Hi, we want a solar toy for our web shop: a small helicopter that flies round and round a stand by itself when light falls on it, with its propeller spinning. It's for children of 8 and up, who build it at the kitchen table without tools or glue. It's a cheap product, so every cent matters, and we plan on 200,000 a year. It's also the first build of a kit. An airboat on floats and some slow geared models come later, so let pieces serve twice where that costs next to nothing.

It stands on a table or a wide windowsill. Everything that moves should stay within a 320 mm circle and below 200 mm, and the helicopter should pass at least 80 mm above the table so that children can put things under it. In full sun I want at least one lap every two seconds. It should also go under a desk lamp, and cope with low sun as well as light from above. No batteries: the supply is rated 1.2 V and 0.09 W, so nothing gets hot. It has to pass the usual toy safety rules for that age.

We post it, so the toy itself should weigh less than 70 g and pack into a box 40 mm deep inside. Parcels get dropped. Most returns will say "it doesn't turn", so a child who sets it up a bit wrong should still see it go round in the sun. I don't want loose weights in the box, because they get lost. If it needs any, let people use small coins, 16 to 18 mm across and about 1.5 mm thick.

The designer's answer:

**What 0.09 W has to move**

The cell gives 75 mA at 1.2 V in full sun, and a lamp gives much less. Friction at the pivot therefore decides whether the toy turns, and hand loads in assembly and dropped parcels decide its strength. The size limits are a 320 mm circle, 200 mm of height and 80 mm under the helicopter. It must also come apart to fit a 40 mm box.

**Where the cell, the motor and the push go**

| Choice | Option | Outcome |
|---|---|---|
| Push | Motor geared to the mast | The propeller needs a second drive |
| | **Propeller pulls the arm round** | One motor does both |
| Rotor axis | Upright | Only the air's reaction turns the arm: about 0.04 N mm under a lamp, against 0.05 of friction |
| | **Leaning 25° forward** | Thrust and reaction add up |
| Cell | In the base | Needs sliding contacts, or the leads wind up |
| | **On the arm, opposite the helicopter** | Leads never twist, and the cell helps to balance |
| Drive | Propeller on the motor's shaft | Stall torque is 0.0008 N m/A × 75 mA = 0.06 N mm; a 75 mm propeller asks about 0.11 at 3,000 rpm |
| | **One 3.6:1 mesh** | 0.06 × 3.6 × 0.85 = 0.18 N mm at most |

The arm is 170 mm long, with the rotor's axis 100 mm from the mast and the coin cup's centre at 96 mm.

**Rotor and torque budget**

A coreless motor, 6 x 14 mm, runs at 12,000 rpm on 1.2 V. Ten teeth on 36 give 3,333 rpm without extra load, and I expect about 3,000 in sun. At an estimated 53 mA the rotor gets 0.0008 × 53 × 3.6 × 0.85 = 0.13 N mm, against the 0.11 it needs. The motor's own friction comes off that: if its listed 20 mA at 12,000 rpm is an idle current, the other 33 mA give only 0.08 N mm, and the rotor stays below 3,000 rpm. The motor's curve must settle this.

I estimate 10 mN of thrust in sun, at 3,000 rpm, and 4 mN under a lamp, at 2,000; a slower rotor gives less.

- Sun: 0.010 × 100 × sin 25° + 0.11 × cos 25° = 0.52 N mm round the mast.
- Lamp: about 0.21 N mm by the same sum.

Balanced, the pivot should take 0.05 N mm. These figures are still to be tested.

**A pivot that forgives a bad balance**

A hub on a plain point has the least friction. But the turning part's centre of mass lies about level with the point, so its weight would hardly right it. Instead, a 2.8 mm pin stands in a blind 3.8 mm bore that ends in a 90° cone.

- Up to 2° the hub rocks freely on the tip.
- Beyond that the bore's mouth bears on the pin. The tip must slide down the cone and lift the hub, so weight rights it with an estimated 3.5 to 5 N mm.
- At 6.5° the bore's straight wall stops the tip.

With an empty cup the arm is short of 4.7 to 6.9 g, depending on the panel: 0.0069 × 9.81 × 96 = 6.5 N mm at worst. It then hangs on its stop, and friction rises to an estimated 0.16 to 0.2 N mm. Full sun should still turn it, a lamp only barely.

**Coins and panel**

The cup takes the household coins, so no weight ships. Two or three small ones should level the arm to about 2°.

The panel's post clips on a 2.8 mm bar between the arm's rails. It tilts 45° outward and 46.5° inward. Two jaws at about 4.5 N each hold 2 × 4.5 × 0.35 × 1.4 = 4.4 N mm, and the module's weight asks about 1.2.

**A base that packs flat**

Four legs reach 88.5 mm from the mast and press on pegs under a dome. The line between two tips lies 88.5 / √2 = 63 mm out, so 0.53 N of weight resists a side push of 0.53 × 63 / 126 = 0.27 N at the mast's top. An empty cup takes 6.5 N mm off that moment and leaves 0.2 N. Ballast would help, but it costs postage.

The mast is a cross of four fins, which gives stiffness without a long core. It puts the arm 109 mm up.

**Pieces and how they are made**

At 200,000 a year moulding pays for nearly everything. The moulds have two halves and no slides, so each piece is shaped to suit. Steel from above and below meets to form the arm's end sockets, and the mast is parted along its length.

| Pieces | Material | Process |
|---|---|---|
| Dome, mast, arm with hub, 4 legs | ABS | Injection moulding |
| Cup, link, post, solar tray and bezel | ABS | Injection moulding |
| 2 gearbox shells, 2 helicopter halves, propeller | ABS | Injection moulding |
| Shaft gear, idler gear | PA6 | Injection moulding |
| Motor pinion, hub sleeve, collar | Acetal | Injection moulding |
| Gear shaft, 1 x 45 mm | Stainless steel 304 | Wire, cut, rounded and knurled |
| 2 terminal springs | Spring steel, nickel plated | Coiled |
| 2 pads | Foam tape | Die cut |
| Solar cell, motor, 2 leads | – | Bought |

Moulded bores and sockets scatter by more than a press fit allows. Crush ribs take up the difference: 0.12 mm tight on the large plugs, 0.2 on the short shell pegs and 0.1 on the smooth shaft. The gear and the motor pinion sit on knurls instead.

The shaft runs in 1.1 mm notches in the shells. Ball bearings would add cost for a load of a few hundredths of a newton.

**Leads**

Two 0.8 mm leads run from the motor through a 0.6 mm grip between the shells, out of the gearbox's side and past the mast in a loose bow. Each bare end is pinched between the coils of a terminal spring soldered to the cell. There is no switch, as shade stops the toy.

**Building and opening it**

1. The factory presses gear, sleeve and collar on the shaft, puts idler and pinion on the motor, and closes the gearbox, helicopter and solar module.
2. The child presses legs and mast into the dome.
3. Link and propeller go on the helicopter, then cup, helicopter, post and module on the arm. The leads are pinched in.
4. The hub is set on the mast, levelled with coins, and the panel is aimed.

The hub lifts off, and the shells are only pegged, so a motor can be changed.

**Check against the brief**

| Target | Verdict |
|---|---|
| 320 mm circle | Met: about 284 mm, arm on its stop |
| Below 200 mm | Met: about 173 mm, blade up and arm on its upper stop |
| 80 mm under the helicopter | Met: 93 mm at the lower stop |
| Under 70 g | Met by estimate: 54 g without coins |
| 40 mm box | Met: the thickest piece, the arm with its hub, is 24 mm |
| 1.2 V, 0.09 W, no battery | Met: 1.2 V × 75 mA = 0.09 W |
| No tools or glue for the child | Not shown: none is planned, but presses should need 20 to 30 N, to be tested with children |
| Coins of 16 to 18 mm | Fit met: the cup is 19.2 mm wide inside. At 100 rpm 1.1 times their weight pulls them outward, so their hold is to be tested |
| A lap in two seconds in sun | To be tested; I expect about 100 rpm |
| Turns in sun when set up wrong | To be tested: 0.52 against 0.2 N mm; also with swapped leads, which should drive it tail first |
| Desk lamp | To be tested; with an empty cup it is marginal, so coins must go in |
| Low sun | To be tested: a tilted panel faces away for part of each lap; the power round a lap, and a start from the dark side, have to be worked out |
| Toy safety | To be tested; by estimate the upright pin's guard keeps a 24 mm ball off it under a head's 40 N, but a cornea bulges further and may touch it, and a fall presses harder; the gear shaft's bare lower end, 1 mm thick and 4.2 mm long, needs a cap |
| Parcel drops | To be tested; the pin's shield isn't drawn yet |
| Later builds | Prepared: legs join as floats, and an idler gear waits for a slow shaft |
| Cheap, 200,000 a year | Not costed; moulds, pieces and assembly need quotes |
| Table or wide windowsill | Open: it tips easily, and sun behind glass ages ABS and slackens clip and presses; a UV-stable grade has to be chosen and tried warm |

The pin is a weak spot. At 40 MPa, 40 × 2.16 mm³ / 20 mm = 4 N at its tip bends it for good, so the packing must shield it. With the hub off, a bare pin would also point at the face of a child who leans over the table. Two blunt cheeks on the mast's head therefore flank it, 11.2 mm apart, and end 2.5 mm above its tip. An eye, taken as a 24 mm ball, sinks 12.64 − √(12.64² − 6.24²) = 1.6 mm between their edges, which are rounded to 0.64 mm. Pressed harder, it wedges them apart, and once each gives 1.3 mm it reaches the pin. Plain cheeks, 1.6 mm thick, would let that happen at about 5 N. The mast's fins therefore run up behind them as ribs, 3.4 mm deep, which raise each cheek from 2.5 to 34.6 mm⁴: 3 × 2,300 × 34.6 / 23.7³ = 18 N/mm. Under 40 N, about the weight of a child's head, 40 / 2 × 6.98 / 10.54 = 13.2 N pushes each cheek 0.74 mm aside. The ball then sinks 12.64 − 10.54 = 2.1 mm and stays off the pin. A real eye is softer, and its cornea bulges about 1 mm further than such a ball: 2.1 + 1 = 3.1 mm would reach the tip, which lies 2.5 mm down. The cheeks may therefore have to end higher, and the hub's roof with them; that is still open. A fall can press harder, and has to be tested. The cheeks leave the pin open on two sides, where the mould's halves reach it without a slide, and the hub's roof is high enough to clear them. The idler is dead weight here. That 0.2 N can tip the light base is still open: the legs must reach further, or the buyer must agree to ballast within the 16 g left below 70 g.

design.py (build123d, millimetres) builds the pieces and their assembly, and ends with product, the parts list, where each made piece names the folder of its shop programs. Its other words: bodies: what moves as one, the first standing still; joins: how the copies of a body hold; joints: a tree, each at 0 in the pose drawn; holds_by: the pair that keeps a setting, or hand, or load; lifts_off: kept on by its weight, or free to be pulled out; flexible: thin and springy; stops: copies that meet at the end of a range; couples: gears, screws, belts and cables; cables: drawn only; order: each copy with the way it comes from, and how far; show: about six seconds of the product at work; yearly: how many are made in a year; spec: the ratings, loads, sizes and flows of such a product; turn: leaves its place by turning; drives: what moves each axis; tools: tool points with their payload. Part 1 of 2:

FILE: design.py
"""Solar revolving helicopter: a snap-together carousel. A solar cell on one end of a balanced arm feeds a geared motor on the other, whose rotor pushes the arm round its mast."""

import functools
import math

from build123d import *


# Mouldings
WALL = 1.2
RIB = 1.0
DRAFT = 1
SEAT_DRAFT = 0.55  # on long pegs and in the pivot's bore
CRUSH = 0.2  # over its crush ribs a shell's short peg is so much larger than its socket
PLUG_CRUSH = 0.12  # the same on the longer plugs, tongues and spigots, which go home with 20 to 30 N
CRUSH_R = 0.3
CORE_PLAY = 0.1  # between its ribs each is so much smaller than its socket
PEG_D = 1.6  # the sockets that pin two shells together
PEG_L = 2.2
PEG_BOSS_D = 3.4
PEG_POST_D = 2.6
LEAD_IN = 0.3

# Leg: along +x from the mast's axis, rim on the floor
LEGS = 4
LEG_TIP = 88.5
LEG_ROOT = 24
LEG_W = 22.4
LEG_H = 9.2
LEG_R = 7.6
LEG_NOSE = 17
LEG_RIBS = (39, 67)
TAB_L = 9.5
TAB_W = 9.4
TAB_T = 1.8
TAB_HOLE_D = 3.6
TAB_HOLE = (20, -5.8)
TAB_COLLAR_D = 5.4  # lengthens the hole, so that a push on the leg's end jams it on its peg
TAB_COLLAR_Z = 5.2
FLOAT_PLAY = 0.2  # round the tab and collar of a second leg, when two make a float
FLOAT_BOSS_Z = 3.6  # the boss that enters that collar ends here
STRUT_SOCKET_X = 31.5  # cross-shaped socket for the kit's airboat
STRUT_SOCKET = (3.6, 1.2)
STRUT_SOCKET_Z = 3
LEG_RIB_Z = 0.6  # the ribs stay off the floor
LEG_SPINE_Z = 4.5
LEG_BOSS_DEPTH = 7
TAB_R = 1.5

# Dome
DOME_D = 60.6
DOME_RIM_Z = 1.4
DOME_TOP_Z = 16
DOME_FLAT_D = 26
DOME_WELL_D = 15.6
DOME_WELL_DEPTH = 2
DOME_POST_D = 4.8
DOME_RIB = (0.9, 9)  # ties each post to the socket: thickness, lower edge
ARCH_TURN = 45  # the first arch, from the dome's x
DOME_POST_BORE = (1.5, 13)  # diameter, depth
DOME_SHOULDER = (8, 5.5)  # how far in and down its shoulder is rounded
SPIGOT_D = 7
SPIGOT_L = 8
SPIGOT_TAPER = 0.09  # a side, over its length
SPIGOT_RIB_L = 4.2  # it drops in freely until its crush ribs meet the socket
SOCKET_TUBE_D = SPIGOT_D + 2 * WALL

# Mast: heights above the floor
MAST_FOOT_D = 15
MAST_FOOT_Z = 17  # the fins stand on the socket's ring, and hold the foot clear of the well
MAST_FOOT_T = 1.5
MAST_FIN = 1.9
MAST_WEB_T = 1.3
MAST_WEBS = (47, 82)
MAST_WAIST = 8.6
MAST_HEAD_Z = 102.5
PIN_D = 2.8  # pivot pin
PIN_FILLET = 0.8
PIN_TIP_R = 0.6
PIN_TIP_ANGLE = 5  # to its axis
PIN_TIP_Z = 123.1  # the tip's centre
MAST_HEAD_D = 15.8  # carries the pin's guard
GUARD = (1.6, 7.2, 126.2)  # two cheeks beside the pin, which end above its tip: thickness, width, top
GUARD_GAP = 11.2  # between them the hub's sleeve rocks freely
GUARD_EDGE = 0.4
GUARD_RIB = [(4, 91), (10.6, 100), (10.6, 120), (6.4, 125), (6.4, 102), (4, 102)]  # the fin runs up behind each cheek, so that a head's weight can't spread them: from the axis, height

# Arm: z = 0 is its underside
ARM_HALF = 85
ARM_T = 4
ARM_EDGE = [(15, 12.4), (47, 7.4), (76, 5.5)]  # outer edge of a rail, up to the end socket
ARM_GAP = [(14, 10.4), (42, 5.9), (65.5, 4)]  # its inner edge
ARM_EYE = (67.8, 72.8, 3.2)  # D-shaped opening: from, to, half width
HUB_D = 40
HUB_TOP_D = 28.6
HUB_H = 19.2  # the ceiling clears the pin's guard
HUB_DIMPLE_D = 4.4  # in the roof over the pivot, where it keeps the wall thin
HUB_EDGE_R = 1.6
HUB_LEDGE = 1.1  # round the hub from rail to rail
HUB_LEDGE_R = 1
ROCK = 6.5  # to either side of level
SWAY = 2  # with the tip in the apex it rocks so far, until the sleeve's mouth meets the pin; across the arm nothing pushes it further
SEAT_Z = 15  # the apex of the cone that rests on the pin's tip
SEAT_ANGLE = 90
SEAT_R = 0.7
SLEEVE_BORE = 3.8  # just under the cone
SLEEVE_LEAD_IN = 0.5
# Rocked to its stop, the hub has the tip in the corner of cone and bore, and the pin against the far side of the sleeve's mouth
TIP_SHIFT = SLEEVE_BORE / 2 - PIN_TIP_R
TIP_Z = SEAT_Z - TIP_SHIFT / math.tan(math.radians(SEAT_ANGLE / 2)) - PIN_TIP_R / math.sin(math.radians(SEAT_ANGLE / 2))
SLEEVE_L = (SLEEVE_BORE / 2 + TIP_SHIFT - PIN_D / 2 / math.cos(math.radians(ROCK))) / (math.tan(math.radians(ROCK)) - math.tan(math.radians(SEAT_DRAFT)))
TONGUE_L = 10  # its tip lies under the closed roof behind the windows
TONGUE_W = 7.6
TONGUE_T = 2
TONGUE_RIBS = 6  # its crush ribs lie so far apart, close to the socket's walls
SOCKET_BAR = 2
SOCKET_LIP = 2
SOCKET_WINDOW = 6.6
HINGE_X = -52.5
HINGE_D = 2.8
HINGE_COLLAR_D = 3.8

# Cup: along y, in the arm's heights
CUP_X = -96
CUP_L = 36
CUP_W = 21.6
CUP_RIM_Z = 5.2
CUP_DEPTH = 8.8
CUP_SKIRT = 0.8  # upright under the rim: two coins of up to 18 mm lie flat below it, and stay there at speed
CUP_END_R = 3.5
CUP_SHOULDER = (3.5, 8.8, 0.6)  # length, width, underside
CUP_FIN_T = 1.5
CUP_FIN = [(-13.5, 0.6), (-13.5, 5.2), (-15, 10), (-20.2, 5.2), (-19.9, -5.4), (-16.3, -4.6)]

# Panel post: along z from the hinge
POST_W = 5.4
POST_T = 3.4
POST_L = 18.3
CLIP_D = 5.6
CLIP_MOUTH = 2
CLIP_GRIP = 0.35  # the jaws are moulded so much closer than the bar is thick
CLIP_SLIT = (1, 5.5)  # lengthens the clip's jaws
POST_GROOVE = (1.4, 6.7, 17.1)  # in either side: width, from, to
POST_PEG = (2.4, 3.2, 4)

# Solar module: z = 0 is the tray's underside
MODULE_D = 40.4
MODULE_H = 6.8
MODULE_SEAM_Z = 4
MODULE_EDGE_R = 1.7
TRAY_FLAT_D = 26
TRAY_RIM_Z = 1.6
TRAY_BOSS_L = 2.5
MODULE_PEGS = [(x, y) for x in (-15.2, 15.2) for y in (-6.5, 6.5)]
WINDOW = (22, 26)
CELL = (24, 28, 1.6)  # with its own backing
CELL_LAND = (5.6, 0.05)  # the two solder lands on its back: diameter, height
CELL_CROWN = 0.7
CELL_FINGERS = 7
FINGER_W = 0.12
FINGER_T = 0.05
BUSBAR_W = 0.6
PAD = (6, 8, 1)
PAD_R = 0.5
PAD_X = 8.2
PLINTH = (7, 10)
SPRING_D = 4
SPRING_WIRE = 0.4
SPRING_L = 14
SPRING_Y = 7.5
CELL_Z = MODULE_H - WALL - CELL[2]
PLINTH_Z = CELL_Z - PAD[2]
SPRING_Z = CELL_Z - CELL_LAND[1] - SPRING_L

# Gearbox: x along the gear shaft from the lower end, y toward the motor, z = 0 the seam
CASE_WALL = 1.1
CASE_L = 36
CASE_BELLY = -7
CASE_BACK = [(0, 8.8), (17, 13), (CASE_L, 8.6)]
CASE_HALF = 6.8
CASE_R = 5
CASE_END_R = 0.7
BAND = (5.5, 27.5, 5.4)  # raised band: from, to, up to this y
BAND_RISE = 0.8
BEAD_L = 1
BEAD_RISE = 0.4
CASE_PEGS = [(2.4, -4.6), (2.4, 7.2), (33.6, -4.6), (33.6, 7)]
EAR = (29, 14)
EAR_D = 5.6
EAR_Z = (1.8, 4.2)
EAR_ROOT = 4.4
EAR_PEG_L = 1.2
WIRE_HOLE = (30.8, 2.8)
WIRE_HOLE_D = 2.2
WIRE_NOTCH_Y = 3.2
WIRE_NOTCH_D = 1.8
SIDE_SLOT = (16.8, -4.6)  # takes the key of a helicopter half
SIDE_SLOT_SIZE = (5.4, 1.6)
LINK_SLOT = (2.8, 2.6)
PLUG_W = 5  # the link's plug
PLUG_T = 1.8
PLUG_L = 3.6
CRADLE = (18.2, 5.4)  # the motor's clips: from, length
CRADLE_BARB = 0.3
CRADLE_GRIP = 0.15  # the clips are moulded so much closer than the can is thick
CRADLE_TOP = 2.8
CRADLE_WINDOW = 1.2
SADDLES = (16.2, 25.8)
SADDLE_Z = 1.9  # the saddles and the front stop end so far short of the seam
MOTOR_FLOAT = 0.2
LEAD_GRIP = 0.6  # the gap in which the shells' rear stops squeeze the leads
STEADY = (14.6, -0.3, 2.8)  # the rib that keeps the shaft from bowing: x, y, width
STEADY_PLAY = 0.4  # wider than the two bearings, so that a warped shell can't bind the shaft
CASE_ROOT = CASE_HALF + 2  # ribs and posts are drawn from outside the wall

# Drive
MOTOR_D = 6
MOTOR_L = 14
MOTOR_FACE_X = 14
MOTOR_SHAFT_D = 0.8
MOTOR_SHAFT_L = 6.3
MOTOR_NOSE = (2.2, 0.5)
MOTOR_RPM = 12000
MOTOR_NM_PER_A = 0.0008
MOTOR_AMPS = 0.02  # at that speed
CELL_VOLTS = 1.2  # at full power; three strips in series
CELL_AMPS = 0.075
MESH_EFFICIENCY = 0.85
GEAR_MODULE = 0.25
WHEEL_TEETH = 36
PINION_TEETH = 10
GEAR_SHIFT = 0.35  # plus on the pinions, minus on the wheels
PRESSURE_ANGLE = 20
BACKLASH = 0.06
PINION_ADDENDUM = 0.9  # modules: it leaves a land on the tips
WHEEL_ADDENDUM = 0.95  # and this clears the pinion's root at the closer centres
WHEEL_T = 1
MOTOR_PINION_L = 3
MOTOR_PINION_CAP = (3.4, 0.9)  # a disc that takes the sprue, and stops the pinion on the shaft's end
SHAFT_PINION_L = 2.3
IDLER_PINION_L = 1.4
SHAFT_D = 1
SHAFT_L = 45
SHAFT_END_R = 0.4  # both ends stand out of the gearbox, for the kit's other builds, and are rounded
SHAFT_GRIP = 0.01  # of the gear, which sits on a knurl
SHAFT_BORE = 1.04  # of sleeve, collar and propeller, which grip the smooth wire with three crush ribs each
SHAFT_CRUSH = 0.1  # over their ribs they are so much smaller than the wire
SHAFT_RIB_L = 1  # in sleeve and propeller
SHAFT_RIB_ARC = 20
COLLAR_RIB_ARC = 60  # wider and longer, so that the collar stays when the propeller is pulled off
SHAFT_RIB_RAMP = 0.15
SHAFT_RIB_START = 0.35  # behind the mouth of sleeve and collar
PINION_GRIP = 0.01  # on the knurled end of the motor's shaft
BORE_LEAD_IN = 0.1
SHAFT_PLAY = 0.1
MESH_BIAS = 0.03  # the axes stand so much closer, as the teeth push the shaft away in its play: the contact ratio is 1.27 to 1.4
END_FLOAT = 0.4  # set in the pressing jig, from the sleeve's end to the collar's
SLEEVE_STEPS = [(3, 4.4), (3.8, 3.3)]
COLLAR = (3.6, 2)
MOTOR_Y = GEAR_MODULE * (WHEEL_TEETH + PINION_TEETH) / 2 - MESH_BIAS
RATIO = WHEEL_TEETH / PINION_TEETH
SLEEVE_X = CASE_WALL + END_FLOAT / 2
SHAFT_GEAR_X = SLEEVE_X + sum(length for _, length in SLEEVE_STEPS)
COLLAR_X = CASE_L - SLEEVE_X - COLLAR[1]
PINION_X = MOTOR_FACE_X - MOTOR_SHAFT_L
IDLER_X = PINION_X + MOTOR_PINION_L + 0.2
LEAD_D = 0.8

# Propeller
PROP_D = 75
PROP_X = 36.6
PROP_HUB_D = 6.8
PROP_SKIRT = 3
PROP_HUB_H = 6.4
PROP_BORE_L = 4.2  # the shaft's end stops on its floor
PROP_BOSS_D = 3
PROP_FLAT_D = 1.8  # on the spinner, where the sprue is cut off
BLADE_ROOT = 4.2
BLADE_TIP = 9.8
BLADE_TIP_R = 1.8
BLADE_T = 1
BLADE_PITCH = 16
SHAFT_X = PROP_X + PROP_BORE_L - SHAFT_L
KNURL = (SHAFT_GEAR_X - SHAFT_X, SHAFT_GEAR_X + WHEEL_T + SHAFT_PINION_L - SHAFT_X)  # under the gear; measured from both ends, so that the wire has no wrong way round

# Helicopter, in the gearbox's directions: x up, y aft, z = 0 the seam
HELI_X = 100  # from the mast
HELI_LEAN = 25  # nose down, so that the rotor pulls it forward
HELI_SIDE = [  # corners of the side view: x, y, radius
    (24.6, -9, 3), (24.4, 36, 5), (35.5, 44.5, 2.6), (35.5, 49, 2.6), (19, 49.5, 3), (13.2, 42.5, 2.6),
    (17.8, 36, 2), (15.8, 19, 7), (4.2, 11, 6), (4.2, -8, 8), (13.5, -17, 5),
]
HELI_PLAN = [(-19, 5.8), (-8, 9.2), (2, 10.4), (10, 9.4), (17, 6), (24, 4), (36, 2.9), (51, 2.7)]  # y, half width
HELI_EDGE_R = 2
HELI_PEGS = [(14, -11.6, PEG_L), (20.2, 19.5, PEG_L), (23, 44, 1.3)]  # x, y, length
HELI_KEY_Z = (9.4, 4.2)  # root and tip of the key
HELI_PLAY = 0.2
HELI_BLANK = 12  # thicker than a half
LINK_FLANGE = (1.2, 10, 4.6)
LINK_NECK = 1.3  # times the plug's section

BASE_TURN = 14.5
MAST_TURN = -10
ARM_DIP = ROCK  # while the cup is empty, the helicopter's end hangs on the sleeve's stop
PANEL_TILT = 43
PANEL_RANGE = (45, 46.5)  # from upright: outward until the tray meets the arm, inward until it meets the hub's ledge
PROP_TURN = 22.5

SLOPE = math.tan(math.radians(DRAFT))
SEAT_SLOPE = math.tan(math.radians(SEAT_DRAFT))
ON_BASE = (Align.CENTER, Align.CENTER, Align.MIN)
HANGING = (Align.CENTER, Align.CENTER, Align.MAX)


def drafted_box(x, y, length, width, root, tip):
    """A rib or block of that size at its tip, which thickens toward its root."""
    more = SLOPE * abs(tip - root)
    with BuildPart(mode=Mode.PRIVATE) as block:
        for z, grow in ((root, more), (tip, 0)):
            with BuildSketch(Plane.XY.offset(z)), Locations((x, y)):
                Rectangle(length + 1.2 * grow, width + 1.2 * grow)
        loft(ruled=True)
    return block.part


def drafted_boss(x, y, d, root, tip, slope=SLOPE):
    """A round boss of that diameter at its tip, which thickens toward its root."""
    way = 1 if tip > root else -1
    return Solid.make_cone(d / 2 + slope * abs(tip - root), d / 2, abs(tip - root), Plane((x, y, root), z_dir=(0, 0, way)))


def peg(x, y, d, root, tip, crush=CRUSH, slope=SLOPE):
    """A peg for a socket of that diameter: a drafted core with three straight crush ribs and a lead-in."""
    with BuildPart(mode=Mode.PRIVATE) as pin:
        add(drafted_boss(x, y, d - CORE_PLAY - 2 * slope * abs(tip - root), root, tip, slope))
        with Locations((x, y, (root + tip) / 2)):
            with PolarLocations((d + crush) / 2 - CRUSH_R, 3, 90):
                Cylinder(CRUSH_R, abs(tip - root))
        with BuildPart(mode=Mode.INTERSECT) as blunt:
            with Locations((x, y, (root + tip) / 2)):
                Cylinder(d / 2 + CRUSH, abs(tip - root))
            chamfer(blunt.edges().group_by(Axis.Z)[-1 if tip > root else 0], LEAD_IN + CRUSH)
    return pin.part


def plug(plane, width, thick, length, ribs=None):
    """A flat plug for a socket of that section, with two crush ribs on either side and a lead-in."""
    with BuildPart(mode=Mode.PRIVATE) as blade:
        Box(width + 2 * CRUSH, thick + 2 * CRUSH, length, align=ON_BASE)
        chamfer(blade.edges().group_by(Axis.Z)[-1], LEAD_IN + CRUSH)
        with BuildSketch():
            Rectangle(width - CORE_PLAY, thick - CORE_PLAY)
            with GridLocations(ribs or width / 2, thick + PLUG_CRUSH - 2 * CRUSH_R, 2, 2):
                Circle(CRUSH_R)
        extrude(amount=length, mode=Mode.INTERSECT)
    return plane * blade.part


# ---------------------------------------------------------------- base

@functools.cache
def leg_hull(inset=0.0):
    """The leg's solid form, a float's hull, or that form less a wall."""
    half, high, shoulder = LEG_W / 2 - inset, LEG_H - inset, LEG_TIP - LEG_NOSE
    with BuildPart(mode=Mode.PRIVATE) as bow:
        with BuildSketch(Plane.YZ) as section:
            Polygon((0, 0), (half, 0), (half - 2 * SLOPE * high, high), (0, high), align=None)
            fillet(section.vertices().group_by(Axis.Y)[-1].sort_by(Axis.X)[-1], LEG_R - inset)
        revolve(axis=Axis((0, 0, 0), (0, 0, -1)), revolution_arc=180)
        scale(by=((LEG_NOSE - inset) / half, 1, 1), about=(0, 0, 0))
    with BuildPart(mode=Mode.PRIVATE) as hull:
        add(Pos(shoulder, 0, 0) * bow.part)
        with BuildSketch(Plane.YZ.offset(shoulder)):
            add(section.sketch_local)
            mirror(about=Plane.YZ)
        extrude(amount=LEG_ROOT - shoulder)
        split(bisect_by=Plane((LEG_ROOT + inset, 0, 0), z_dir=(1, 0, -SLOPE)))
    return hull.part


def float_way():
    """The step in one rim and the opening in the end wall, which the tab and collar of a second leg pass."""
    near = LEG_W / 2 - TAB_W - 2 * FLOAT_PLAY
    with BuildPart(mode=Mode.PRIVATE) as opening:
        with Locations((LEG_ROOT - 1, near, 0)):
            Box(WALL + 1.5, LEG_W / 2, TAB_COLLAR_Z + FLOAT_PLAY, align=Align.MIN)
        add(Pos(-3, 0, 0) * leg_hull(WALL), mode=Mode.INTERSECT)
        with Locations((LEG_ROOT - 1, near, 0)):
            Box(TAB_L + 1 + FLOAT_PLAY, LEG_W / 2, TAB_T + FLOAT_PLAY, align=Align.MIN)
    return opening.part


def make_leg():
    boss_x, boss_y = 2 * LEG_ROOT - TAB_HOLE[0], -TAB_HOLE[1]
    with BuildPart() as room:
        add(leg_hull(WALL))
        for x in LEG_RIBS:
            add(drafted_box(x, 0, RIB, LEG_W, LEG_H, LEG_RIB_Z), mode=Mode.SUBTRACT)
        add(drafted_box((LEG_ROOT + LEG_RIBS[0]) / 2, 0, LEG_RIBS[0] - LEG_ROOT, RIB, LEG_H, LEG_SPINE_Z), mode=Mode.SUBTRACT)
        add(peg(boss_x, boss_y, TAB_HOLE_D, LEG_H, FLOAT_BOSS_Z, PLUG_CRUSH), mode=Mode.SUBTRACT)
        add(drafted_boss(boss_x, boss_y, PEG_D, 0, LEG_BOSS_DEPTH))
        for size in (STRUT_SOCKET, STRUT_SOCKET[::-1]):
            add(drafted_box(STRUT_SOCKET_X, 0, size[0] + 2 * RIB, size[1] + 2 * RIB, LEG_H, STRUT_SOCKET_Z), mode=Mode.SUBTRACT)
        for size in (STRUT_SOCKET, STRUT_SOCKET[::-1]):
            add(drafted_box(STRUT_SOCKET_X, 0, *size, STRUT_SOCKET_Z - 1, LEG_H - WALL))
    with BuildPart() as leg:
        add(leg_hull())
        add(room.part, mode=Mode.SUBTRACT)
        add(float_way(), mode=Mode.SUBTRACT)
        with BuildSketch() as tab:
            with Locations((LEG_ROOT - TAB_L, -LEG_W / 2 + 0.2)):
                Rectangle(TAB_L + WALL / 2, TAB_W, align=Align.MIN)
            fillet(tab.vertices().group_by(Axis.X)[0], TAB_R)
        extrude(amount=TAB_T)
        add(drafted_boss(*TAB_HOLE, TAB_COLLAR_D, TAB_T, TAB_COLLAR_Z))
        add(drafted_box((TAB_HOLE[0] + LEG_ROOT + WALL / 2) / 2, TAB_HOLE[1], LEG_ROOT + WALL / 2 - TAB_HOLE[0], RIB, TAB_T, TAB_COLLAR_Z))  # ties the collar to the end wall
        with Locations((*TAB_HOLE, TAB_COLLAR_Z)):
            CounterSinkHole(TAB_HOLE_D / 2, TAB_HOLE_D / 2 + LEAD_IN, TAB_COLLAR_Z + 1, 90)
    return leg.part


@functools.cache
def dome_hull(inset=0.0):
    rim, top = DOME_D / 2 - inset, DOME_TOP_Z - inset
    with BuildPart(mode=Mode.PRIVATE) as hull:
        with BuildSketch(Plane.XZ):
            with BuildLine():
                Polyline((DOME_FLAT_D / 2, top), (0, top), (0, DOME_RIM_Z), (rim, DOME_RIM_Z))
                Bezier((rim, DOME_RIM_Z), (rim - 1, top - DOME_SHOULDER[1] + inset / 2), (rim - DOME_SHOULDER[0] + inset / 2, top), (DOME_FLAT_D / 2, top))
            make_face()
        revolve(axis=Axis.Z)
    return hull.part.rotate(Axis.Z, 90)


@functools.cache
def leg_arch():
    """The opening in the dome that a leg passes through."""
    half = LEG_W / 2 + 0.1
    with BuildPart(mode=Mode.PRIVATE) as arch:
        with BuildSketch(Plane.YZ.offset(LEG_ROOT - 3)) as section:
            Polygon((-half, 0), (half, 0), (half - 2 * SLOPE * LEG_H, LEG_H), (2 * SLOPE * LEG_H - half, LEG_H), align=None)
            fillet(section.vertices().group_by(Axis.Y)[-1], LEG_R)
        extrude(amount=DOME_D / 2 - LEG_ROOT + 5)
    return arch.part


def make_dome():
    well_z, post_r = DOME_TOP_Z - DOME_WELL_DEPTH, math.hypot(*TAB_HOLE)
    with BuildPart() as room:
        add(dome_hull(WALL))
        add(drafted_boss(0, 0, DOME_WELL_D + 2 * WALL, DOME_TOP_Z, well_z - WALL), mode=Mode.SUBTRACT)
        add(drafted_boss(0, 0, SOCKET_TUBE_D, DOME_TOP_Z, DOME_TOP_Z - SPIGOT_L), mode=Mode.SUBTRACT)
        with PolarLocations(0, LEGS, ARCH_TURN + math.degrees(math.atan2(TAB_HOLE[1], TAB_HOLE[0]))):
            add(drafted_box((SPIGOT_D / 2 + post_r) / 2, 0, post_r - SPIGOT_D / 2, DOME_RIB[0], DOME_TOP_Z, DOME_RIB[1]), mode=Mode.SUBTRACT)
    with BuildPart() as dome:
        add(dome_hull())
        add(room.part, mode=Mode.SUBTRACT)
        with PolarLocations(0, LEGS, ARCH_TURN):
            add(leg_arch(), mode=Mode.SUBTRACT)
        with PolarLocations(0, LEGS, ARCH_TURN):  # the posts run through the legs' collars to just above the floor
            add(drafted_boss(*TAB_HOLE, DOME_POST_D, DOME_TOP_Z, TAB_COLLAR_Z) & dome_hull(WALL / 2))
            add(peg(*TAB_HOLE, TAB_HOLE_D, TAB_COLLAR_Z, 0.1, PLUG_CRUSH, SEAT_SLOPE))
            add(drafted_boss(*TAB_HOLE, DOME_POST_BORE[0], 0, DOME_POST_BORE[1]), mode=Mode.SUBTRACT)
        with BuildSketch(Plane.XY.offset(well_z)):  # well round the mast's socket, with four ribs
            Circle(DOME_WELL_D / 2)
            Circle(SOCKET_TUBE_D / 2, mode=Mode.SUBTRACT)
            with PolarLocations(0, 2, ARCH_TURN, 180):
                Rectangle(DOME_WELL_D + 1, RIB, mode=Mode.SUBTRACT)
        extrude(amount=DOME_WELL_DEPTH, mode=Mode.SUBTRACT)
        with BuildSketch(Plane.XZ):  # the mast's socket
            Polygon((0, DOME_TOP_Z - SPIGOT_L), (SPIGOT_D / 2 - SPIGOT_TAPER, DOME_TOP_Z - SPIGOT_L), (SPIGOT_D / 2, DOME_TOP_Z - LEAD_IN), (SPIGOT_D / 2 + LEAD_IN, DOME_TOP_Z), (0, DOME_TOP_Z), align=None)
        revolve(axis=Axis.Z, mode=Mode.SUBTRACT)
    return dome.part


def mast_span(z):
    """The mast's width over its fins at that height."""
    foot = MAST_FOOT_Z + MAST_FOOT_T
    return MAST_WAIST + (MAST_FOOT_D - 0.2 - MAST_WAIST) * max(MAST_WEBS[1] - z, 0) / (MAST_WEBS[1] - foot)


def mast_slab(low, high):
    """The room for a disc or web across the mast, drafted from the parting."""
    reach = MAST_FOOT_D / 2 + 0.5
    with BuildPart(mode=Mode.PRIVATE) as slab:
        with BuildSketch(Plane.YZ):
            Polygon((-reach, low + 0.1), (0, low), (reach, low + 0.1), (reach, high - 0.1), (0, high), (-reach, high - 0.1), align=None)
        extrude(amount=reach, both=True)
    return slab.part


def guard_cheek():
    """One of the two blunt cheeks beside the pivot pin, drafted from the parting, with the rib that stiffens it."""
    thick, width, top = GUARD
    end, low = width / 2, MAST_HEAD_Z - 5  # rooted below the head's disc
    with BuildPart(mode=Mode.PRIVATE) as cheek:
        for y, blunt in ((-end, GUARD_EDGE), (GUARD_EDGE - end, 0), (0, 0), (end - GUARD_EDGE, 0), (end, GUARD_EDGE)):
            less = 2 * (blunt + SLOPE * abs(y))
            with BuildSketch(Plane.XZ.offset(y)), Locations(((GUARD_GAP + thick) / 2, (low + top) / 2)):
                RectangleRounded(thick - less, top - low - less, 0.4 * (thick - less))
        loft(ruled=True)
        with BuildSketch(Plane.XZ) as rib:
            Polygon(*GUARD_RIB, align=None)
            fillet(rib.vertices().group_by(Axis.X)[-1], 2)
        extrude(amount=MAST_FIN / 2, both=True)
    return cheek.part


def make_mast():
    """A cross of four fins with discs and webs, parted on y = 0."""
    foot, spigot, end = MAST_FOOT_Z + MAST_FOOT_T, (SPIGOT_D - CORE_PLAY) / 2, DOME_TOP_Z - SPIGOT_L
    tip = math.radians(PIN_TIP_ANGLE)
    touch = (PIN_TIP_R * math.cos(tip), PIN_TIP_Z + PIN_TIP_R * math.sin(tip))
    with BuildPart() as mast:
        with BuildSketch(Plane.XZ):  # outline of spigot and fins
            Polygon((0, end + 0.2), (spigot - 0.6, end + 0.3), (spigot - SPIGOT_TAPER + 0.01, end + 0.8), (spigot, DOME_TOP_Z), (MAST_FOOT_D / 2 - WALL, DOME_TOP_Z),
                    (MAST_FOOT_D / 2 - WALL, MAST_FOOT_Z + 0.5), (mast_span(foot) / 2, MAST_FOOT_Z + 0.5), (mast_span(foot) / 2, foot), (MAST_WAIST / 2, MAST_WEBS[1]), (MAST_WAIST / 2, MAST_HEAD_Z - 8), (MAST_HEAD_D / 2, MAST_HEAD_Z - MAST_WEB_T - 0.3), (MAST_HEAD_D / 2, MAST_HEAD_Z + 1), (0, MAST_HEAD_Z + 1), align=None)
        revolve(axis=Axis.Z)
        with BuildPart(mode=Mode.INTERSECT):
            with BuildSketch():
                reach, thin = MAST_FOOT_D / 2 + 0.5, MAST_FIN / 2 - 0.15
                Rectangle(2 * reach, MAST_FIN)
                Polygon((MAST_FIN / 2, 0), (thin, reach), (-thin, reach), (-MAST_FIN / 2, 0), (-thin, -reach), (thin, -reach), align=None)
            extrude(amount=MAST_HEAD_Z - MAST_WEB_T / 2)
            for low, high in ((end - 1, end + 2), (MAST_HEAD_Z - MAST_WEB_T, MAST_HEAD_Z)):
                add(mast_slab(low, high))
            for z in MAST_WEBS:  # diamond webs from fin to fin
                with BuildPart():
                    with BuildSketch(Plane.XY.offset(z)):
                        RegularPolygon(mast_span(z) / 2 + MAST_FIN / 2, 4)
                    extrude(amount=MAST_WEB_T, both=True)
                    add(mast_slab(z - MAST_WEB_T / 2, z + MAST_WEB_T / 2), mode=Mode.INTERSECT)
        with PolarLocations(0, 4):  # crush ribs on the spigot's fins
            along = Plane(((SPIGOT_D + PLUG_CRUSH) / 2 - CRUSH_R, 0, DOME_TOP_Z + 0.5), z_dir=(-SPIGOT_TAPER, 0, -SPIGOT_L))
            add(Solid.make_cylinder(CRUSH_R, SPIGOT_RIB_L + 0.5, along))
            add(Solid.make_cone(CRUSH_R, CRUSH_R / 2, 2 * LEAD_IN, along.offset(SPIGOT_RIB_L + 0.5)))
        with BuildPart():  # foot
            Cylinder(MAST_FOOT_D / 2, MAST_HEAD_Z, align=ON_BASE)
            add(mast_slab(MAST_FOOT_Z, foot), mode=Mode.INTERSECT)
        with BuildSketch(Plane.XZ):  # pivot pin
            with BuildLine():
                Polyline(touch, (PIN_D / 2, touch[1] - (PIN_D / 2 - touch[0]) / math.tan(tip)), (PIN_D / 2, MAST_HEAD_Z + PIN_FILLET), (PIN_D / 2 + PIN_FILLET + 0.3, MAST_HEAD_Z - 0.3), (0, MAST_HEAD_Z - 0.3), (0, PIN_TIP_Z + PIN_TIP_R))
                RadiusArc((0, PIN_TIP_Z + PIN_TIP_R), touch, PIN_TIP_R)
            make_face()
        revolve(axis=Axis.Z)
        with PolarLocations(0, 2):
            add(guard_cheek())
    return mast.part


# ---------------------------------------------------------------- arm

@functools.cache
def hub_hull(inset=0.0):
    rim = HUB_D / 2 - inset
    with BuildPart(mode=Mode.PRIVATE) as hull:
        with BuildSketch(Plane.XZ) as section:
            Polygon((0, 0), (rim, 0), (rim - 2 * SLOPE * ARM_T * bool(inset), ARM_T - inset / 4), (HUB_TOP_D / 2 - 0.7 * inset, HUB_H - inset), (0, HUB_H - inset), align=None)
            fillet(section.vertices().group_by(Axis.Y)[-1].sort_by(Axis.X)[-1], HUB_EDGE_R - inset)
        revolve(axis=Axis.Z)
    return hull.part.rotate(Axis.Z, 90)


def socket_steel():
    """An end socket's room: what is formed from above through its two windows, and what is formed from below under its lip, bar and roof.
    An overhung load presses the tongue on the floors under the windows, and lifts its tip against the bar and the whole width of the roof."""
    skin, back = (ARM_T - TONGUE_T) / 2, ARM_HALF - SOCKET_LIP - SOCKET_WINDOW
    with BuildPart(mode=Mode.PRIVATE) as from_above:
        with Locations((back, SOCKET_BAR / 2, skin), (back, -TONGUE_W / 2, skin)):
            Box(SOCKET_WINDOW, (TONGUE_W - SOCKET_BAR) / 2, ARM_T, align=Align.MIN)
    with BuildPart(mode=Mode.PRIVATE) as from_below:
        with BuildSketch():
            side = [(ARM_EYE[1] + RIB, TONGUE_W / 2), (back, TONGUE_W / 2), (back, SOCKET_BAR / 2), (ARM_HALF - SOCKET_LIP, SOCKET_BAR / 2), (ARM_HALF - SOCKET_LIP, TONGUE_W / 2),
                    (ARM_HALF - LEAD_IN, TONGUE_W / 2), (ARM_HALF + LEAD_IN, TONGUE_W / 2 + 2 * LEAD_IN)]
            Polygon(*[(x, -y) for x, y in side], *side[::-1], align=None)
        extrude(amount=ARM_T - skin)
    return [from_above.part, from_below.part]


def pivot_sleeve():
    """Hangs from the hub's ceiling: a blind hole for the pin, whose conical end rests on the tip."""
    cone = math.radians(SEAT_ANGLE / 2)
    centre, mouth_z = SEAT_Z - SEAT_R / math.sin(cone), TIP_Z - SLEEVE_L
    tangent = (SEAT_R * math.cos(cone), centre + SEAT_R * math.sin(cone))
    mouth, end, root = SLEEVE_BORE / 2 + SLEEVE_L * SEAT_SLOPE, mouth_z - SLEEVE_LEAD_IN, HUB_H - WALL / 2
    with BuildPart(mode=Mode.PRIVATE) as sleeve:
        with BuildSketch(Plane.XZ):
            with BuildLine():
                Polyline(tangent, (SLEEVE_BORE / 2, SEAT_Z - SLEEVE_BORE / 2 / math.tan(cone)), (mouth, mouth_z), (mouth + SLEEVE_LEAD_IN, end), (mouth + RIB, end),
                         (mouth + RIB + (root - end) * SEAT_SLOPE, root), (0, root), (0, centre + SEAT_R))
                RadiusArc((0, centre + SEAT_R), tangent, SEAT_R)
            make_face()
        revolve(axis=Axis.Z)
    return sleeve.part


def make_arm():
    """Hub and rails are one moulding, parted at half the rails' depth."""
    near, far, half = ARM_EYE
    with BuildSketch() as plan:
        with BuildLine():
            ThreePointArc(*ARM_EDGE)
            Line(ARM_EDGE[2], (ARM_HALF, ARM_EDGE[2][1]))
            mirror(about=Plane.XZ)
            for x, y in (ARM_EDGE[0], (ARM_HALF, ARM_EDGE[2][1])):
                Line((x, y), (x, -y))
        make_face()
    with BuildSketch() as gap:  # between the rails
        with BuildLine():
            ThreePointArc(*ARM_GAP)
            mirror(about=Plane.XZ)
            for x, y in (ARM_GAP[0], ARM_GAP[2]):
                Line((x, y), (x, -y))
        make_face()
        Circle(HUB_D / 2 + HUB_LEDGE, mode=Mode.SUBTRACT)
        fillet(gap.vertices().filter_by(lambda v: v.X < HUB_D / 2 + HUB_LEDGE - 0.1), HUB_LEDGE_R)
    with BuildSketch() as eye:
        with BuildLine():
            ThreePointArc((far - half, half), (far, 0), (far - half, -half))
            Polyline((far - half, half), (near, half), (near, -half), (far - half, -half))
        make_face()
    with BuildPart() as beam:
        for face, lean, mode in ((plan.face(), -1, Mode.ADD), (gap.face(), 1, Mode.SUBTRACT), (eye.face(), 1, Mode.SUBTRACT)):
            outer = Face(face.outer_wire().offset_2d(lean * SLOPE * ARM_T / 2, Kind.INTERSECTION))
            loft([outer, Pos(0, 0, ARM_T / 2) * face, Pos(0, 0, ARM_T) * outer], ruled=True, mode=mode)
        add(socket_steel(), mode=Mode.SUBTRACT)
    with BuildPart() as arm:
        add(hub_hull())
        with PolarLocations(0, 2):
            add(beam.part)
        add(hub_hull(WALL), mode=Mode.SUBTRACT)
        add(pivot_sleeve())
        add(drafted_boss(0, 0, HUB_DIMPLE_D, HUB_H + 1, SEAT_Z + 1), mode=Mode.SUBTRACT)
        with BuildSketch(Plane((HINGE_X, 0, ARM_T / 2), (0, 1, 0), (0, 0, 1))):  # hinge bar between two collars
            neck, reach = POST_W / 2 + 0.1, ARM_GAP[1][1]
            Polygon((-reach, 0), (reach, 0), (reach, HINGE_COLLAR_D / 2), (neck, HINGE_COLLAR_D / 2), (neck, HINGE_D / 2),
                    (-neck, HINGE_D / 2), (-neck, HINGE_COLLAR_D / 2), (-reach, HINGE_COLLAR_D / 2), align=None)
        revolve(axis=Axis((HINGE_X, 0, ARM_T / 2), (0, 1, 0)))
    return arm.part


def tongue(root, way):
    """The solid tongue that is pressed into an end of the arm, from x = root along that way, about the arm's half depth."""
    return plug(Plane((root, 0, ARM_T / 2), (0, 1, 0), (way, 0, 0)), TONGUE_W, TONGUE_T, TONGUE_L, TONGUE_RIBS)


@functools.cache
def bowl(inset=0.0):
    """The cup's solid form: a lens with round ends, turned about its length and flattened, under an upright skirt."""
    half_w, end = CUP_W / 2, CUP_L / 2 - CUP_END_R
    centre = (end ** 2 + half_w ** 2 - CUP_END_R ** 2 - 2 * half_w * (half_w - CUP_END_R)) / (2 * (half_w - CUP_END_R))  # of the flank's arc, beyond the axis
    out = Vector(centre, end).normalized() * (CUP_END_R - inset)
    with BuildPart(mode=Mode.PRIVATE) as hull:
        with BuildSketch() as half:
            with BuildLine():
                ThreePointArc((out.X, -end - out.Y), (half_w - inset, 0), (out.X, end + out.Y))
                RadiusArc((0, CUP_L / 2 - inset), (out.X, end + out.Y), CUP_END_R - inset)
                RadiusArc((out.X, -end - out.Y), (0, inset - CUP_L / 2), CUP_END_R - inset)
                Line((0, inset - CUP_L / 2), (0, CUP_L / 2 - inset))
            make_face()
        revolve(axis=Axis.Y, revolution_arc=180)
        scale(by=(1, 1, (CUP_DEPTH - CUP_SKIRT - inset) / (half_w - inset)), about=(0, 0, 0))
        with BuildSketch():
            add(half.sketch)
            mirror(about=Plane.YZ)
        extrude(amount=CUP_SKIRT, dir=(0, 0, 1))
    return hull.part.translate((CUP_X, 0, CUP_RIM_Z - CUP_SKIRT))


def make_cup():
    """Parted at the rim, where the fin is thickest."""
    with BuildPart() as cup:
        add(bowl())
        add(drafted_box(-ARM_HALF - CUP_SHOULDER[0] / 2, 0, *CUP_SHOULDER[:2], CUP_RIM_Z, CUP_SHOULDER[2]))  # shoulder against the arm's end
        with BuildPart():
            with BuildSketch(Plane.YZ.offset(CUP_X)) as side:
                Polygon(*CUP_FIN, align=None)
                fillet(side.vertices().filter_by(lambda v: abs(v.Y - CUP_RIM_Z / 2) > CUP_RIM_Z), 0.9)
            extrude(amount=CUP_FIN_T, both=True)
            with BuildSketch(Plane.XZ):
                thin = CUP_FIN_T / 2 - 0.2
                Polygon((CUP_X - thin, -9), (CUP_X + thin, -9), (CUP_X + CUP_FIN_T / 2, CUP_RIM_Z), (CUP_X + thin, 12), (CUP_X - thin, 12), (CUP_X - CUP_FIN_T / 2, CUP_RIM_Z), align=None)
            extrude(amount=CUP_L, mode=Mode.INTERSECT)
        with BuildPart(mode=Mode.SUBTRACT):
            add(bowl(WALL))
            add(drafted_box(CUP_X, CUP_FIN[0][0] - 3, CUP_FIN_T, 6, -1, CUP_RIM_Z), mode=Mode.SUBTRACT)
        add(tongue(-ARM_HALF, 1))
    return cup.part


# ---------------------------------------------------------------- solar module

def make_post():
    """Parted on y = 0. Each jaw presses on the bar with 4.5 N: friction holds 4.4 N mm, and the module's weight asks 1.2."""
    with BuildPart() as post:
        with BuildSketch(Plane.XZ) as side:
            Circle(CLIP_D / 2)
            Rectangle(POST_T, POST_L, align=(Align.CENTER, Align.MIN))
            fillet(side.vertices().filter_by(lambda v: 1 < v.Y < CLIP_D), 4)
            Ellipse((HINGE_D - CLIP_GRIP) / 2, HINGE_D / 2, mode=Mode.SUBTRACT)
            Polygon((-CLIP_MOUTH / 2, 0), (-CLIP_MOUTH / 2, -1.3), (-HINGE_D / 2 - 0.3, -CLIP_D / 2), (HINGE_D / 2 + 0.3, -CLIP_D / 2), (CLIP_MOUTH / 2, -1.3), (CLIP_MOUTH / 2, 0), align=None, mode=Mode.SUBTRACT)
            with Locations((0, CLIP_SLIT[1] / 2)):
                SlotOverall(CLIP_SLIT[1], CLIP_SLIT[0], rotation=90, mode=Mode.SUBTRACT)
        extrude(amount=POST_W / 2, both=True)
        width, low, high = POST_GROOVE
        for side in (-1, 1):
            with BuildSketch(Plane((0, side * POST_W / 2, (low + high) / 2), (0, 0, 1), (0, -side, 0))):
                RectangleRounded(high - low, width, LEAD_IN)
            extrude(amount=(POST_W - WALL) / 2, taper=DRAFT, mode=Mode.SUBTRACT)
        add(plug(Plane.XY.offset(POST_L), *POST_PEG))
    return post.part


@functools.cache
def tray_hull(inset=0.0):
    rim = MODULE_D / 2 - inset
    with BuildPart(mode=Mode.PRIVATE) as hull:
        with BuildSketch(Plane.XZ) as section:
            Polygon((0, inset), (TRAY_FLAT_D / 2, inset), (rim - 0.1, TRAY_RIM_Z + 0.85 * inset), (rim, MODULE_SEAM_Z), (0, MODULE_SEAM_Z), align=None)
            fillet(section.vertices().sort_by(Axis.X)[-2], MODULE_EDGE_R - inset)
        revolve(axis=Axis.Z)
    return hull.part


def make_solar_tray():
    with BuildPart() as tray:
        add(tray_hull())
        add(tray_hull(WALL), mode=Mode.SUBTRACT)
        for x in (-PAD_X, PAD_X):  # plinths for the pads, cored from below
            add(drafted_box(x, 0, *PLINTH, WALL / 2, PLINTH_Z))
            add(drafted_box(x, 0, PLINTH[0] - 2 * RIB, PLINTH[1] - 2 * RIB, -1, PLINTH_Z - WALL), mode=Mode.SUBTRACT)
        for x, y in MODULE_PEGS:
            add(drafted_boss(x, y, PEG_BOSS_D, WALL, MODULE_SEAM_Z))
        with Locations(*[(x, y, MODULE_SEAM_Z) for x, y in MODULE_PEGS]):
            CounterSinkHole(PEG_D / 2, PEG_D / 2 + 0.2, PEG_L, 90)
        add(drafted_box(0, 0, POST_PEG[0] + 2 * WALL, POST_PEG[1] + 2 * WALL, WALL / 2, -TRAY_BOSS_L))
        with BuildSketch(Plane.XY.offset(-TRAY_BOSS_L)):
            Rectangle(*POST_PEG[:2])
            with Locations((0, -SPRING_Y), (0, SPRING_Y)):
                Circle(SPRING_D / 2 + 0.25)
        extrude(amount=TRAY_BOSS_L + MODULE_SEAM_Z, mode=Mode.SUBTRACT)
    return tray.part


@functools.cache
def bezel_hull(inset=0.0):
    rim = MODULE_D / 2 - inset
    with BuildPart(mode=Mode.PRIVATE) as hull:
        with BuildSketch(Plane.XZ) as section:
            Polygon((0, MODULE_SEAM_Z), (rim, MODULE_SEAM_Z), (rim - 0.1, MODULE_H - inset), (0, MODULE_H - inset), align=None)
            fillet(section.vertices().sort_by(Axis.X)[-2], MODULE_EDGE_R - inset)
        revolve(axis=Axis.Z)
    return hull.part


def make_solar_bezel():
    with BuildPart() as bezel:
        add(bezel_hull())
        add(bezel_hull(WALL), mode=Mode.SUBTRACT)
        for x, y in MODULE_PEGS:
            add(drafted_boss(x, y, PEG_POST_D, MODULE_H - WALL / 2, MODULE_SEAM_Z))
            add(peg(x, y, PEG_D, MODULE_SEAM_Z, MODULE_SEAM_Z - PEG_L + 0.2))
        with BuildSketch(Plane.XY.offset(MODULE_H)):
            Rectangle(*WINDOW)
        extrude(amount=-WALL, mode=Mode.SUBTRACT)
    return bezel.part


def make_pad():
    with BuildPart() as pad:
        with BuildSketch():
            RectangleRounded(*PAD[:2], PAD_R)
        extrude(amount=PAD[2])
    return pad.part


def cell_grid():
    """The fingers that collect the cell's current, and their bus bar."""
    with BuildSketch(Plane.XY.offset(CELL[2] + CELL_CROWN), mode=Mode.PRIVATE) as grid:
        with GridLocations(WINDOW[0] / (CELL_FINGERS + 1), 1, CELL_FINGERS, 1):
            Rectangle(FINGER_W, WINDOW[1] - 2.6)
        with Locations((0, WINDOW[1] / 2 - 1.3)):
            Rectangle(WINDOW[0] - 1.4, BUSBAR_W)
    return grid.sketch


def make_solar_cell():
    """Potted on its own backing. Each land on its back stands 0.8 wider all round than the spring that is soldered to it."""
    with BuildPart() as cell:
        Box(*CELL, align=ON_BASE)
        with Locations((0, -SPRING_Y), (0, SPRING_Y)):
            Cylinder(CELL_LAND[0] / 2, CELL_LAND[1], align=HANGING)
        Box(WINDOW[0] - 0.3, WINDOW[1] - 0.3, CELL[2] + CELL_CROWN, align=ON_BASE)  # the resin's crown lies in the window
        chamfer(cell.edges().group_by(Axis.Z)[-1], 0.3)
        extrude(cell_grid(), amount=FINGER_T, dir=(0, 0, -1), mode=Mode.SUBTRACT)
    return cell.part


def make_cell_conductors():
    with BuildPart() as conductors:
        extrude(cell_grid(), amount=FINGER_T, dir=(0, 0, -1))
    return conductors.part


def make_terminal_spring():
    """Close wound: bent open, its coils pinch a lead's bare end."""
    with BuildPart() as spring:
        Cylinder(SPRING_D / 2, SPRING_L, align=ON_BASE)
        Hole(SPRING_D / 2 - SPRING_WIRE)
    return spring.part


# ---------------------------------------------------------------- gearbox

def case_band(start, end, rise, inset):
    """The raised band round the gearbox's belly side, from x = start to end."""
    low, high = CASE_BELLY - rise + inset, CASE_HALF + rise - inset
    with BuildPart(mode=Mode.PRIVATE) as band:
        with BuildSketch(Plane.YZ.offset(start)) as section:
            Polygon((low, 0), (BAND[2] - inset, 0), (BAND[2] - inset - SLOPE * high, high), (low + SLOPE * high, high), align=None)
            fillet(section.vertices().group_by(Axis.Y)[-1].sort_by(Axis.X)[0], CASE_R + rise - inset)
        extrude(amount=end - start, dir=(1, 0, 0))
        split(bisect_by=Plane((start, 0, 0), z_dir=(1, 0, -SLOPE)))
        split(bisect_by=Plane((end, 0, 0), z_dir=(-1, 0, -SLOPE)))
    return band.part


@functools.cache
def case_hull(inset=0.0):
    """Half the gearbox as a solid above the seam; a wall's inset gives its room, and a negative one the room that it needs."""
    front, rear = (inset, CASE_BACK[0][1] - 0.75 * inset), (CASE_L - inset, CASE_BACK[2][1] - 0.75 * inset)
    with BuildPart(mode=Mode.PRIVATE) as hull:
        with BuildSketch():
            with BuildLine():
                Polyline(front, (front[0], CASE_BELLY + inset), (rear[0], CASE_BELLY + inset), rear)
                ThreePointArc(rear, (CASE_BACK[1][0], CASE_BACK[1][1] - inset), front)
            make_face()
        extrude(amount=CASE_HALF - inset, dir=(0, 0, 1), taper=DRAFT)
        fillet(hull.edges().group_by(Axis.Z)[-1].filter_by(lambda e: e.length > CASE_L / 1.5), CASE_R - inset)
        if inset <= 0:
            fillet([e for f in (hull.faces().sort_by(Axis.X)[k] for k in (0, -1)) for e in f.edges() if e.center().Z > 0.1], CASE_END_R)
        add(case_band(BAND[0] + inset, BAND[1] - inset, BAND_RISE, inset))
        if inset <= 0:
            add(case_band(BAND[1] - 0.2 + inset, BAND[1] + BEAD_L - inset, BAND_RISE + BEAD_RISE, inset))
    return hull.part


def corner_posts(d):
    """The four posts that pin the shells together, each joined fully to its corner."""
    posts = []
    for x, y in CASE_PEGS:
        posts.append(drafted_boss(x, y, d, CASE_ROOT, 0))
        posts.append(drafted_box(x + math.copysign(1.2, x - CASE_L / 2), y + math.copysign(1.2, y), 2.4, 2.4, CASE_ROOT, 0))
    return posts


def case_shell(fittings):
    """What both shells share, above the seam: the wall with those fittings inside it, the ear, the notches and the holes."""
    with BuildPart(mode=Mode.PRIVATE) as room:
        add(case_hull(CASE_WALL))
        add(drafted_box(SIDE_SLOT[0], SIDE_SLOT[1] - WALL / 2, SIDE_SLOT_SIZE[0] + 2 * WALL, SIDE_SLOT_SIZE[1] + 3 * WALL, CASE_ROOT, 0), mode=Mode.SUBTRACT)
        add(drafted_box(*STEADY[:2], RIB, STEADY[2], CASE_ROOT, 0), mode=Mode.SUBTRACT)
        for x in SADDLES:
            add(drafted_box(x, MOTOR_Y, RIB, MOTOR_D - 1, CASE_ROOT, SADDLE_Z), mode=Mode.SUBTRACT)
        add(drafted_box(MOTOR_FACE_X + MOTOR_L + (RIB + MOTOR_FLOAT) / 2, MOTOR_Y, RIB, MOTOR_D - 1, CASE_ROOT, LEAD_GRIP / 2), mode=Mode.SUBTRACT)
        for fitting in fittings:
            add(fitting, mode=Mode.SUBTRACT)
    with BuildPart(mode=Mode.PRIVATE) as shell:
        add(case_hull())
        add(room.part, mode=Mode.SUBTRACT)
        with Locations((EAR[0], CASE_BACK[2][1], 0)):  # the wall is open under the ear, for its steel
            Box(EAR_D, EAR_D, EAR_Z[0], align=(Align.CENTER, Align.MIN, Align.MIN), mode=Mode.SUBTRACT)
        with BuildPart() as ear:
            with BuildSketch(Plane.XY.offset(EAR_Z[0])):
                with Locations(EAR):
                    Circle(EAR_D / 2)
                    Rectangle(EAR_D, EAR_ROOT, align=(Align.CENTER, Align.MAX))
            extrude(amount=EAR_Z[1] - EAR_Z[0])
            fillet(ear.edges().group_by(Axis.Z)[-1].sort_by(Axis.Y)[1:], 0.8)
        with BuildSketch(Plane.YZ.offset(-1)):
            Circle((SHAFT_D + SHAFT_PLAY) / 2)
        extrude(amount=CASE_L + 2, mode=Mode.SUBTRACT)
        with BuildSketch(Plane.YZ.offset(STEADY[0])):
            Circle((SHAFT_D + STEADY_PLAY) / 2)
        extrude(amount=RIB, both=True, mode=Mode.SUBTRACT)
        with BuildSketch(Plane.YZ.offset(CASE_L - CASE_WALL - 0.3)), Locations((WIRE_NOTCH_Y, 0)):
            Circle(WIRE_NOTCH_D / 2)
        extrude(amount=2, mode=Mode.SUBTRACT)
        with BuildSketch(Plane.YZ.offset(MOTOR_FACE_X)), Locations((MOTOR_Y, 0)):
            Circle(MOTOR_D / 2)
        extrude(amount=MOTOR_L, mode=Mode.SUBTRACT)
        add(drafted_box(*SIDE_SLOT, *SIDE_SLOT_SIZE, CASE_ROOT, -1), mode=Mode.SUBTRACT)
        with Locations((*WIRE_HOLE, CASE_HALF)):
            Hole(WIRE_HOLE_D / 2, 2)
    return shell.part


def cradle_windows():
    """The openings through which the steel reaches under the cradle's barbs."""
    barb_z = math.sqrt((MOTOR_D / 2) ** 2 - ((MOTOR_D - CRADLE_GRIP) / 2 - CRADLE_BARB) ** 2)
    steel = []
    for side in (-1, 1):
        face = MOTOR_Y + side * (MOTOR_D - CRADLE_GRIP) / 2
        with BuildPart(mode=Mode.PRIVATE) as blade:
            with BuildSketch(Plane.YZ.offset(CRADLE[0] - 0.2)):
                Polygon((face + side * 0.1, -CASE_ROOT), (face, 0), (face, barb_z - 0.5), (face - side * CRADLE_BARB, barb_z), (face - side * (CRADLE_WINDOW - 0.2), barb_z), (face - side * CRADLE_WINDOW, -CASE_ROOT), align=None)
            extrude(amount=CRADLE[1] + 0.4, dir=(1, 0, 0))
        steel.append(blade.part)
    return steel


def make_lower_shell():
    """It carries the motor between two clips and two end stops."""
    fittings = corner_posts(PEG_BOSS_D)
    fittings.append(drafted_box(MOTOR_FACE_X - (RIB + MOTOR_FLOAT) / 2, MOTOR_Y, RIB, MOTOR_D - 1, CASE_ROOT, SADDLE_Z))
    with BuildPart() as shell:
        add(case_shell(fittings).mirror(Plane.XY))
        with Locations(*CASE_PEGS):
            CounterSinkHole(PEG_D / 2, PEG_D / 2 + 0.2, PEG_L + 0.3, 90)
        for side, floor in ((-1, CASE_HALF + 0.2), (1, CASE_HALF - 0.8)):
            face = MOTOR_Y + side * (MOTOR_D - CRADLE_GRIP) / 2
            with BuildSketch(Plane.YZ.offset(CRADLE[0])):
                Polygon((face - side * CRADLE_BARB, -floor), (face - side * CRADLE_BARB, CRADLE_TOP - 1), (face + side * 0.2, CRADLE_TOP), (face + side * RIB, CRADLE_TOP), (face + side * (RIB + 0.15), -floor), align=None)
            extrude(amount=CRADLE[1], dir=(1, 0, 0))
        add(cradle_windows(), mode=Mode.SUBTRACT)
        add(drafted_boss(*EAR, PEG_BOSS_D - 0.6, -EAR_Z[0], EAR_Z[0]))
        add(peg(*EAR, PEG_D, EAR_Z[0], EAR_Z[0] + EAR_PEG_L))
    return shell.part

def make_upper_shell():
    """It faces the arm, and has the socket for the link."""
    socket_z = CASE_HALF - PLUG_L - 0.2
    fittings = corner_posts(PEG_POST_D + 0.2)
    fittings.append(drafted_box(LINK_SLOT[0] - 0.5, LINK_SLOT[1], PLUG_T + 2 * RIB + 1, PLUG_W + 2 * RIB, CASE_ROOT, socket_z))
    with BuildPart() as shell:
        add(case_shell(fittings))
        for x, y in CASE_PEGS:
            add(peg(x, y, PEG_D, 0, -PEG_L))
        with Locations((*LINK_SLOT, socket_z)):
            Box(PLUG_T, PLUG_W, CASE_HALF, align=ON_BASE, mode=Mode.SUBTRACT)
        with Locations((*EAR, EAR_Z[0])):
            Cylinder(PEG_D / 2, EAR_PEG_L + 0.2, align=ON_BASE, mode=Mode.SUBTRACT)
    return shell.part


def make_motor_can():
    with BuildPart() as can:
        Cylinder(MOTOR_D / 2, MOTOR_L, align=HANGING)
        fillet(can.edges().group_by(Axis.Z)[-1], 0.4)
        Cylinder(MOTOR_NOSE[0] / 2, MOTOR_NOSE[1], align=ON_BASE)
        with Locations((0, 0, -MOTOR_L)):
            Cylinder(MOTOR_D / 2 - 0.5, 0.8, mode=Mode.SUBTRACT)  # the rear cap, with the leads, lies inside the rim
        with Locations((0, 0, MOTOR_NOSE[1])):
            Hole(MOTOR_SHAFT_D / 2 + 0.03, MOTOR_L - 1.5)
    return can.part


def make_motor_shaft():
    with BuildPart() as shaft:
        with Locations((0, 0, MOTOR_SHAFT_L)):
            Cylinder(MOTOR_SHAFT_D / 2, MOTOR_SHAFT_L + MOTOR_L - 3, align=HANGING)
        chamfer(shaft.edges().group_by(Axis.Z)[-1], 0.1)
    return shaft.part


@functools.cache
def gear_outline(teeth, shift, gap_first=False):
    """Involute teeth, with a tooth or a gap on +x."""
    angle, pitch = math.radians(PRESSURE_ANGLE), GEAR_MODULE * teeth / 2
    base, root, tip = pitch * math.cos(angle), pitch + GEAR_MODULE * (shift - 1.25), pitch + GEAR_MODULE * (shift + (PINION_ADDENDUM if shift > 0 else WHEEL_ADDENDUM))
    involute = lambda a: math.tan(a) - a
    thickness = GEAR_MODULE * (math.pi / 2 + 2 * shift * math.tan(angle)) - BACKLASH / 2
    half = lambda r: thickness / 2 / pitch + involute(angle) - involute(math.acos(min(base / r, 1)))
    start = max(base, root + 0.05)
    flank = [(r * math.cos(half(r)), r * math.sin(half(r))) for r in (start, (start + tip) / 2, tip)]
    with BuildSketch(mode=Mode.PRIVATE) as tooth:
        with BuildLine():
            Line((flank[0][0] * 0.8, 0), (flank[0][0] * 0.8, flank[0][1] * 0.8))
            Line((flank[0][0] * 0.8, flank[0][1] * 0.8), flank[0])
            ThreePointArc(*flank)
            Line(flank[2], (flank[2][0], 0))
            mirror(about=Plane.XZ)
        make_face()
    with BuildSketch(mode=Mode.PRIVATE) as gear:
        Circle(root)
        with PolarLocations(0, teeth, 180 / teeth * gap_first):
            add(tooth.sketch)
    return gear.sketch


def cluster_gear(pinion_length, bore):
    with BuildPart(mode=Mode.PRIVATE) as gear:
        extrude(gear_outline(WHEEL_TEETH, -GEAR_SHIFT, gap_first=True), amount=WHEEL_T, dir=(0, 0, 1))
        extrude(gear_outline(PINION_TEETH, GEAR_SHIFT), amount=WHEEL_T + pinion_length, dir=(0, 0, 1))
        with Locations((0, 0, WHEEL_T + pinion_length)):
            CounterSinkHole(bore / 2, bore / 2 + BORE_LEAD_IN, counter_sink_angle=90)
    return gear.part


def make_shaft_gear():
    """Pressed on the gear shaft; the motor's pinion drives its wheel."""
    return cluster_gear(SHAFT_PINION_L, SHAFT_D - SHAFT_GRIP)


def make_idler_gear():
    """Loose on the motor's shaft. It carries the drive only with the kit's slow gear shaft, and idles here."""
    return cluster_gear(IDLER_PINION_L, MOTOR_SHAFT_D + SHAFT_PLAY)


def make_motor_pinion():
    bore = MOTOR_SHAFT_D - PINION_GRIP
    with BuildPart() as pinion:
        extrude(gear_outline(PINION_TEETH, GEAR_SHIFT), amount=MOTOR_PINION_L, dir=(0, 0, 1))
        with Locations((0, 0, MOTOR_PINION_L)):
            CounterSinkHole(bore / 2, bore / 2 + BORE_LEAD_IN, MOTOR_PINION_L, 90)
        Cylinder(MOTOR_PINION_CAP[0] / 2, MOTOR_PINION_CAP[1], align=HANGING)
    return pinion.part


def make_gear_shaft():
    with BuildPart() as shaft:
        Cylinder(SHAFT_D / 2, SHAFT_L, align=ON_BASE)
        fillet(shaft.edges().filter_by(GeomType.CIRCLE), SHAFT_END_R)
    return shaft.part


def shaft_ribs(plane, length, arc=SHAFT_RIB_ARC):
    """Three crush ribs in a bore for the smooth shaft, which enters along the plane's normal over their ramps."""
    crest, root = (SHAFT_D - SHAFT_CRUSH) / 2, SHAFT_BORE / 2 + 0.05
    with BuildPart(mode=Mode.PRIVATE) as rib:
        with BuildSketch(Plane.XZ):
            Polygon((crest, 0), (root, -SHAFT_RIB_RAMP), (root, length), (crest, length), align=None)
        revolve(axis=Axis.Z, revolution_arc=arc)
    with BuildPart(mode=Mode.PRIVATE) as ribs:
        with PolarLocations(0, 3, -arc / 2):
            add(rib.part)
    return plane * ribs.part


def make_hub_sleeve():
    (small_d, small_l), (large_d, large_l) = SLEEVE_STEPS
    with BuildPart() as sleeve:
        add(drafted_boss(0, 0, small_d, small_l, 0))
        add(drafted_boss(0, 0, large_d, small_l + large_l, small_l))
        chamfer(sleeve.edges().group_by(Axis.Z)[0], LEAD_IN)
        with Locations((0, 0, small_l + large_l)):
            CounterSinkHole(SHAFT_BORE / 2, SHAFT_D / 2 + 0.2, counter_sink_angle=90)
        add(shaft_ribs(Plane.YX.offset(SHAFT_RIB_START - small_l - large_l), SHAFT_RIB_L))
    return sleeve.part
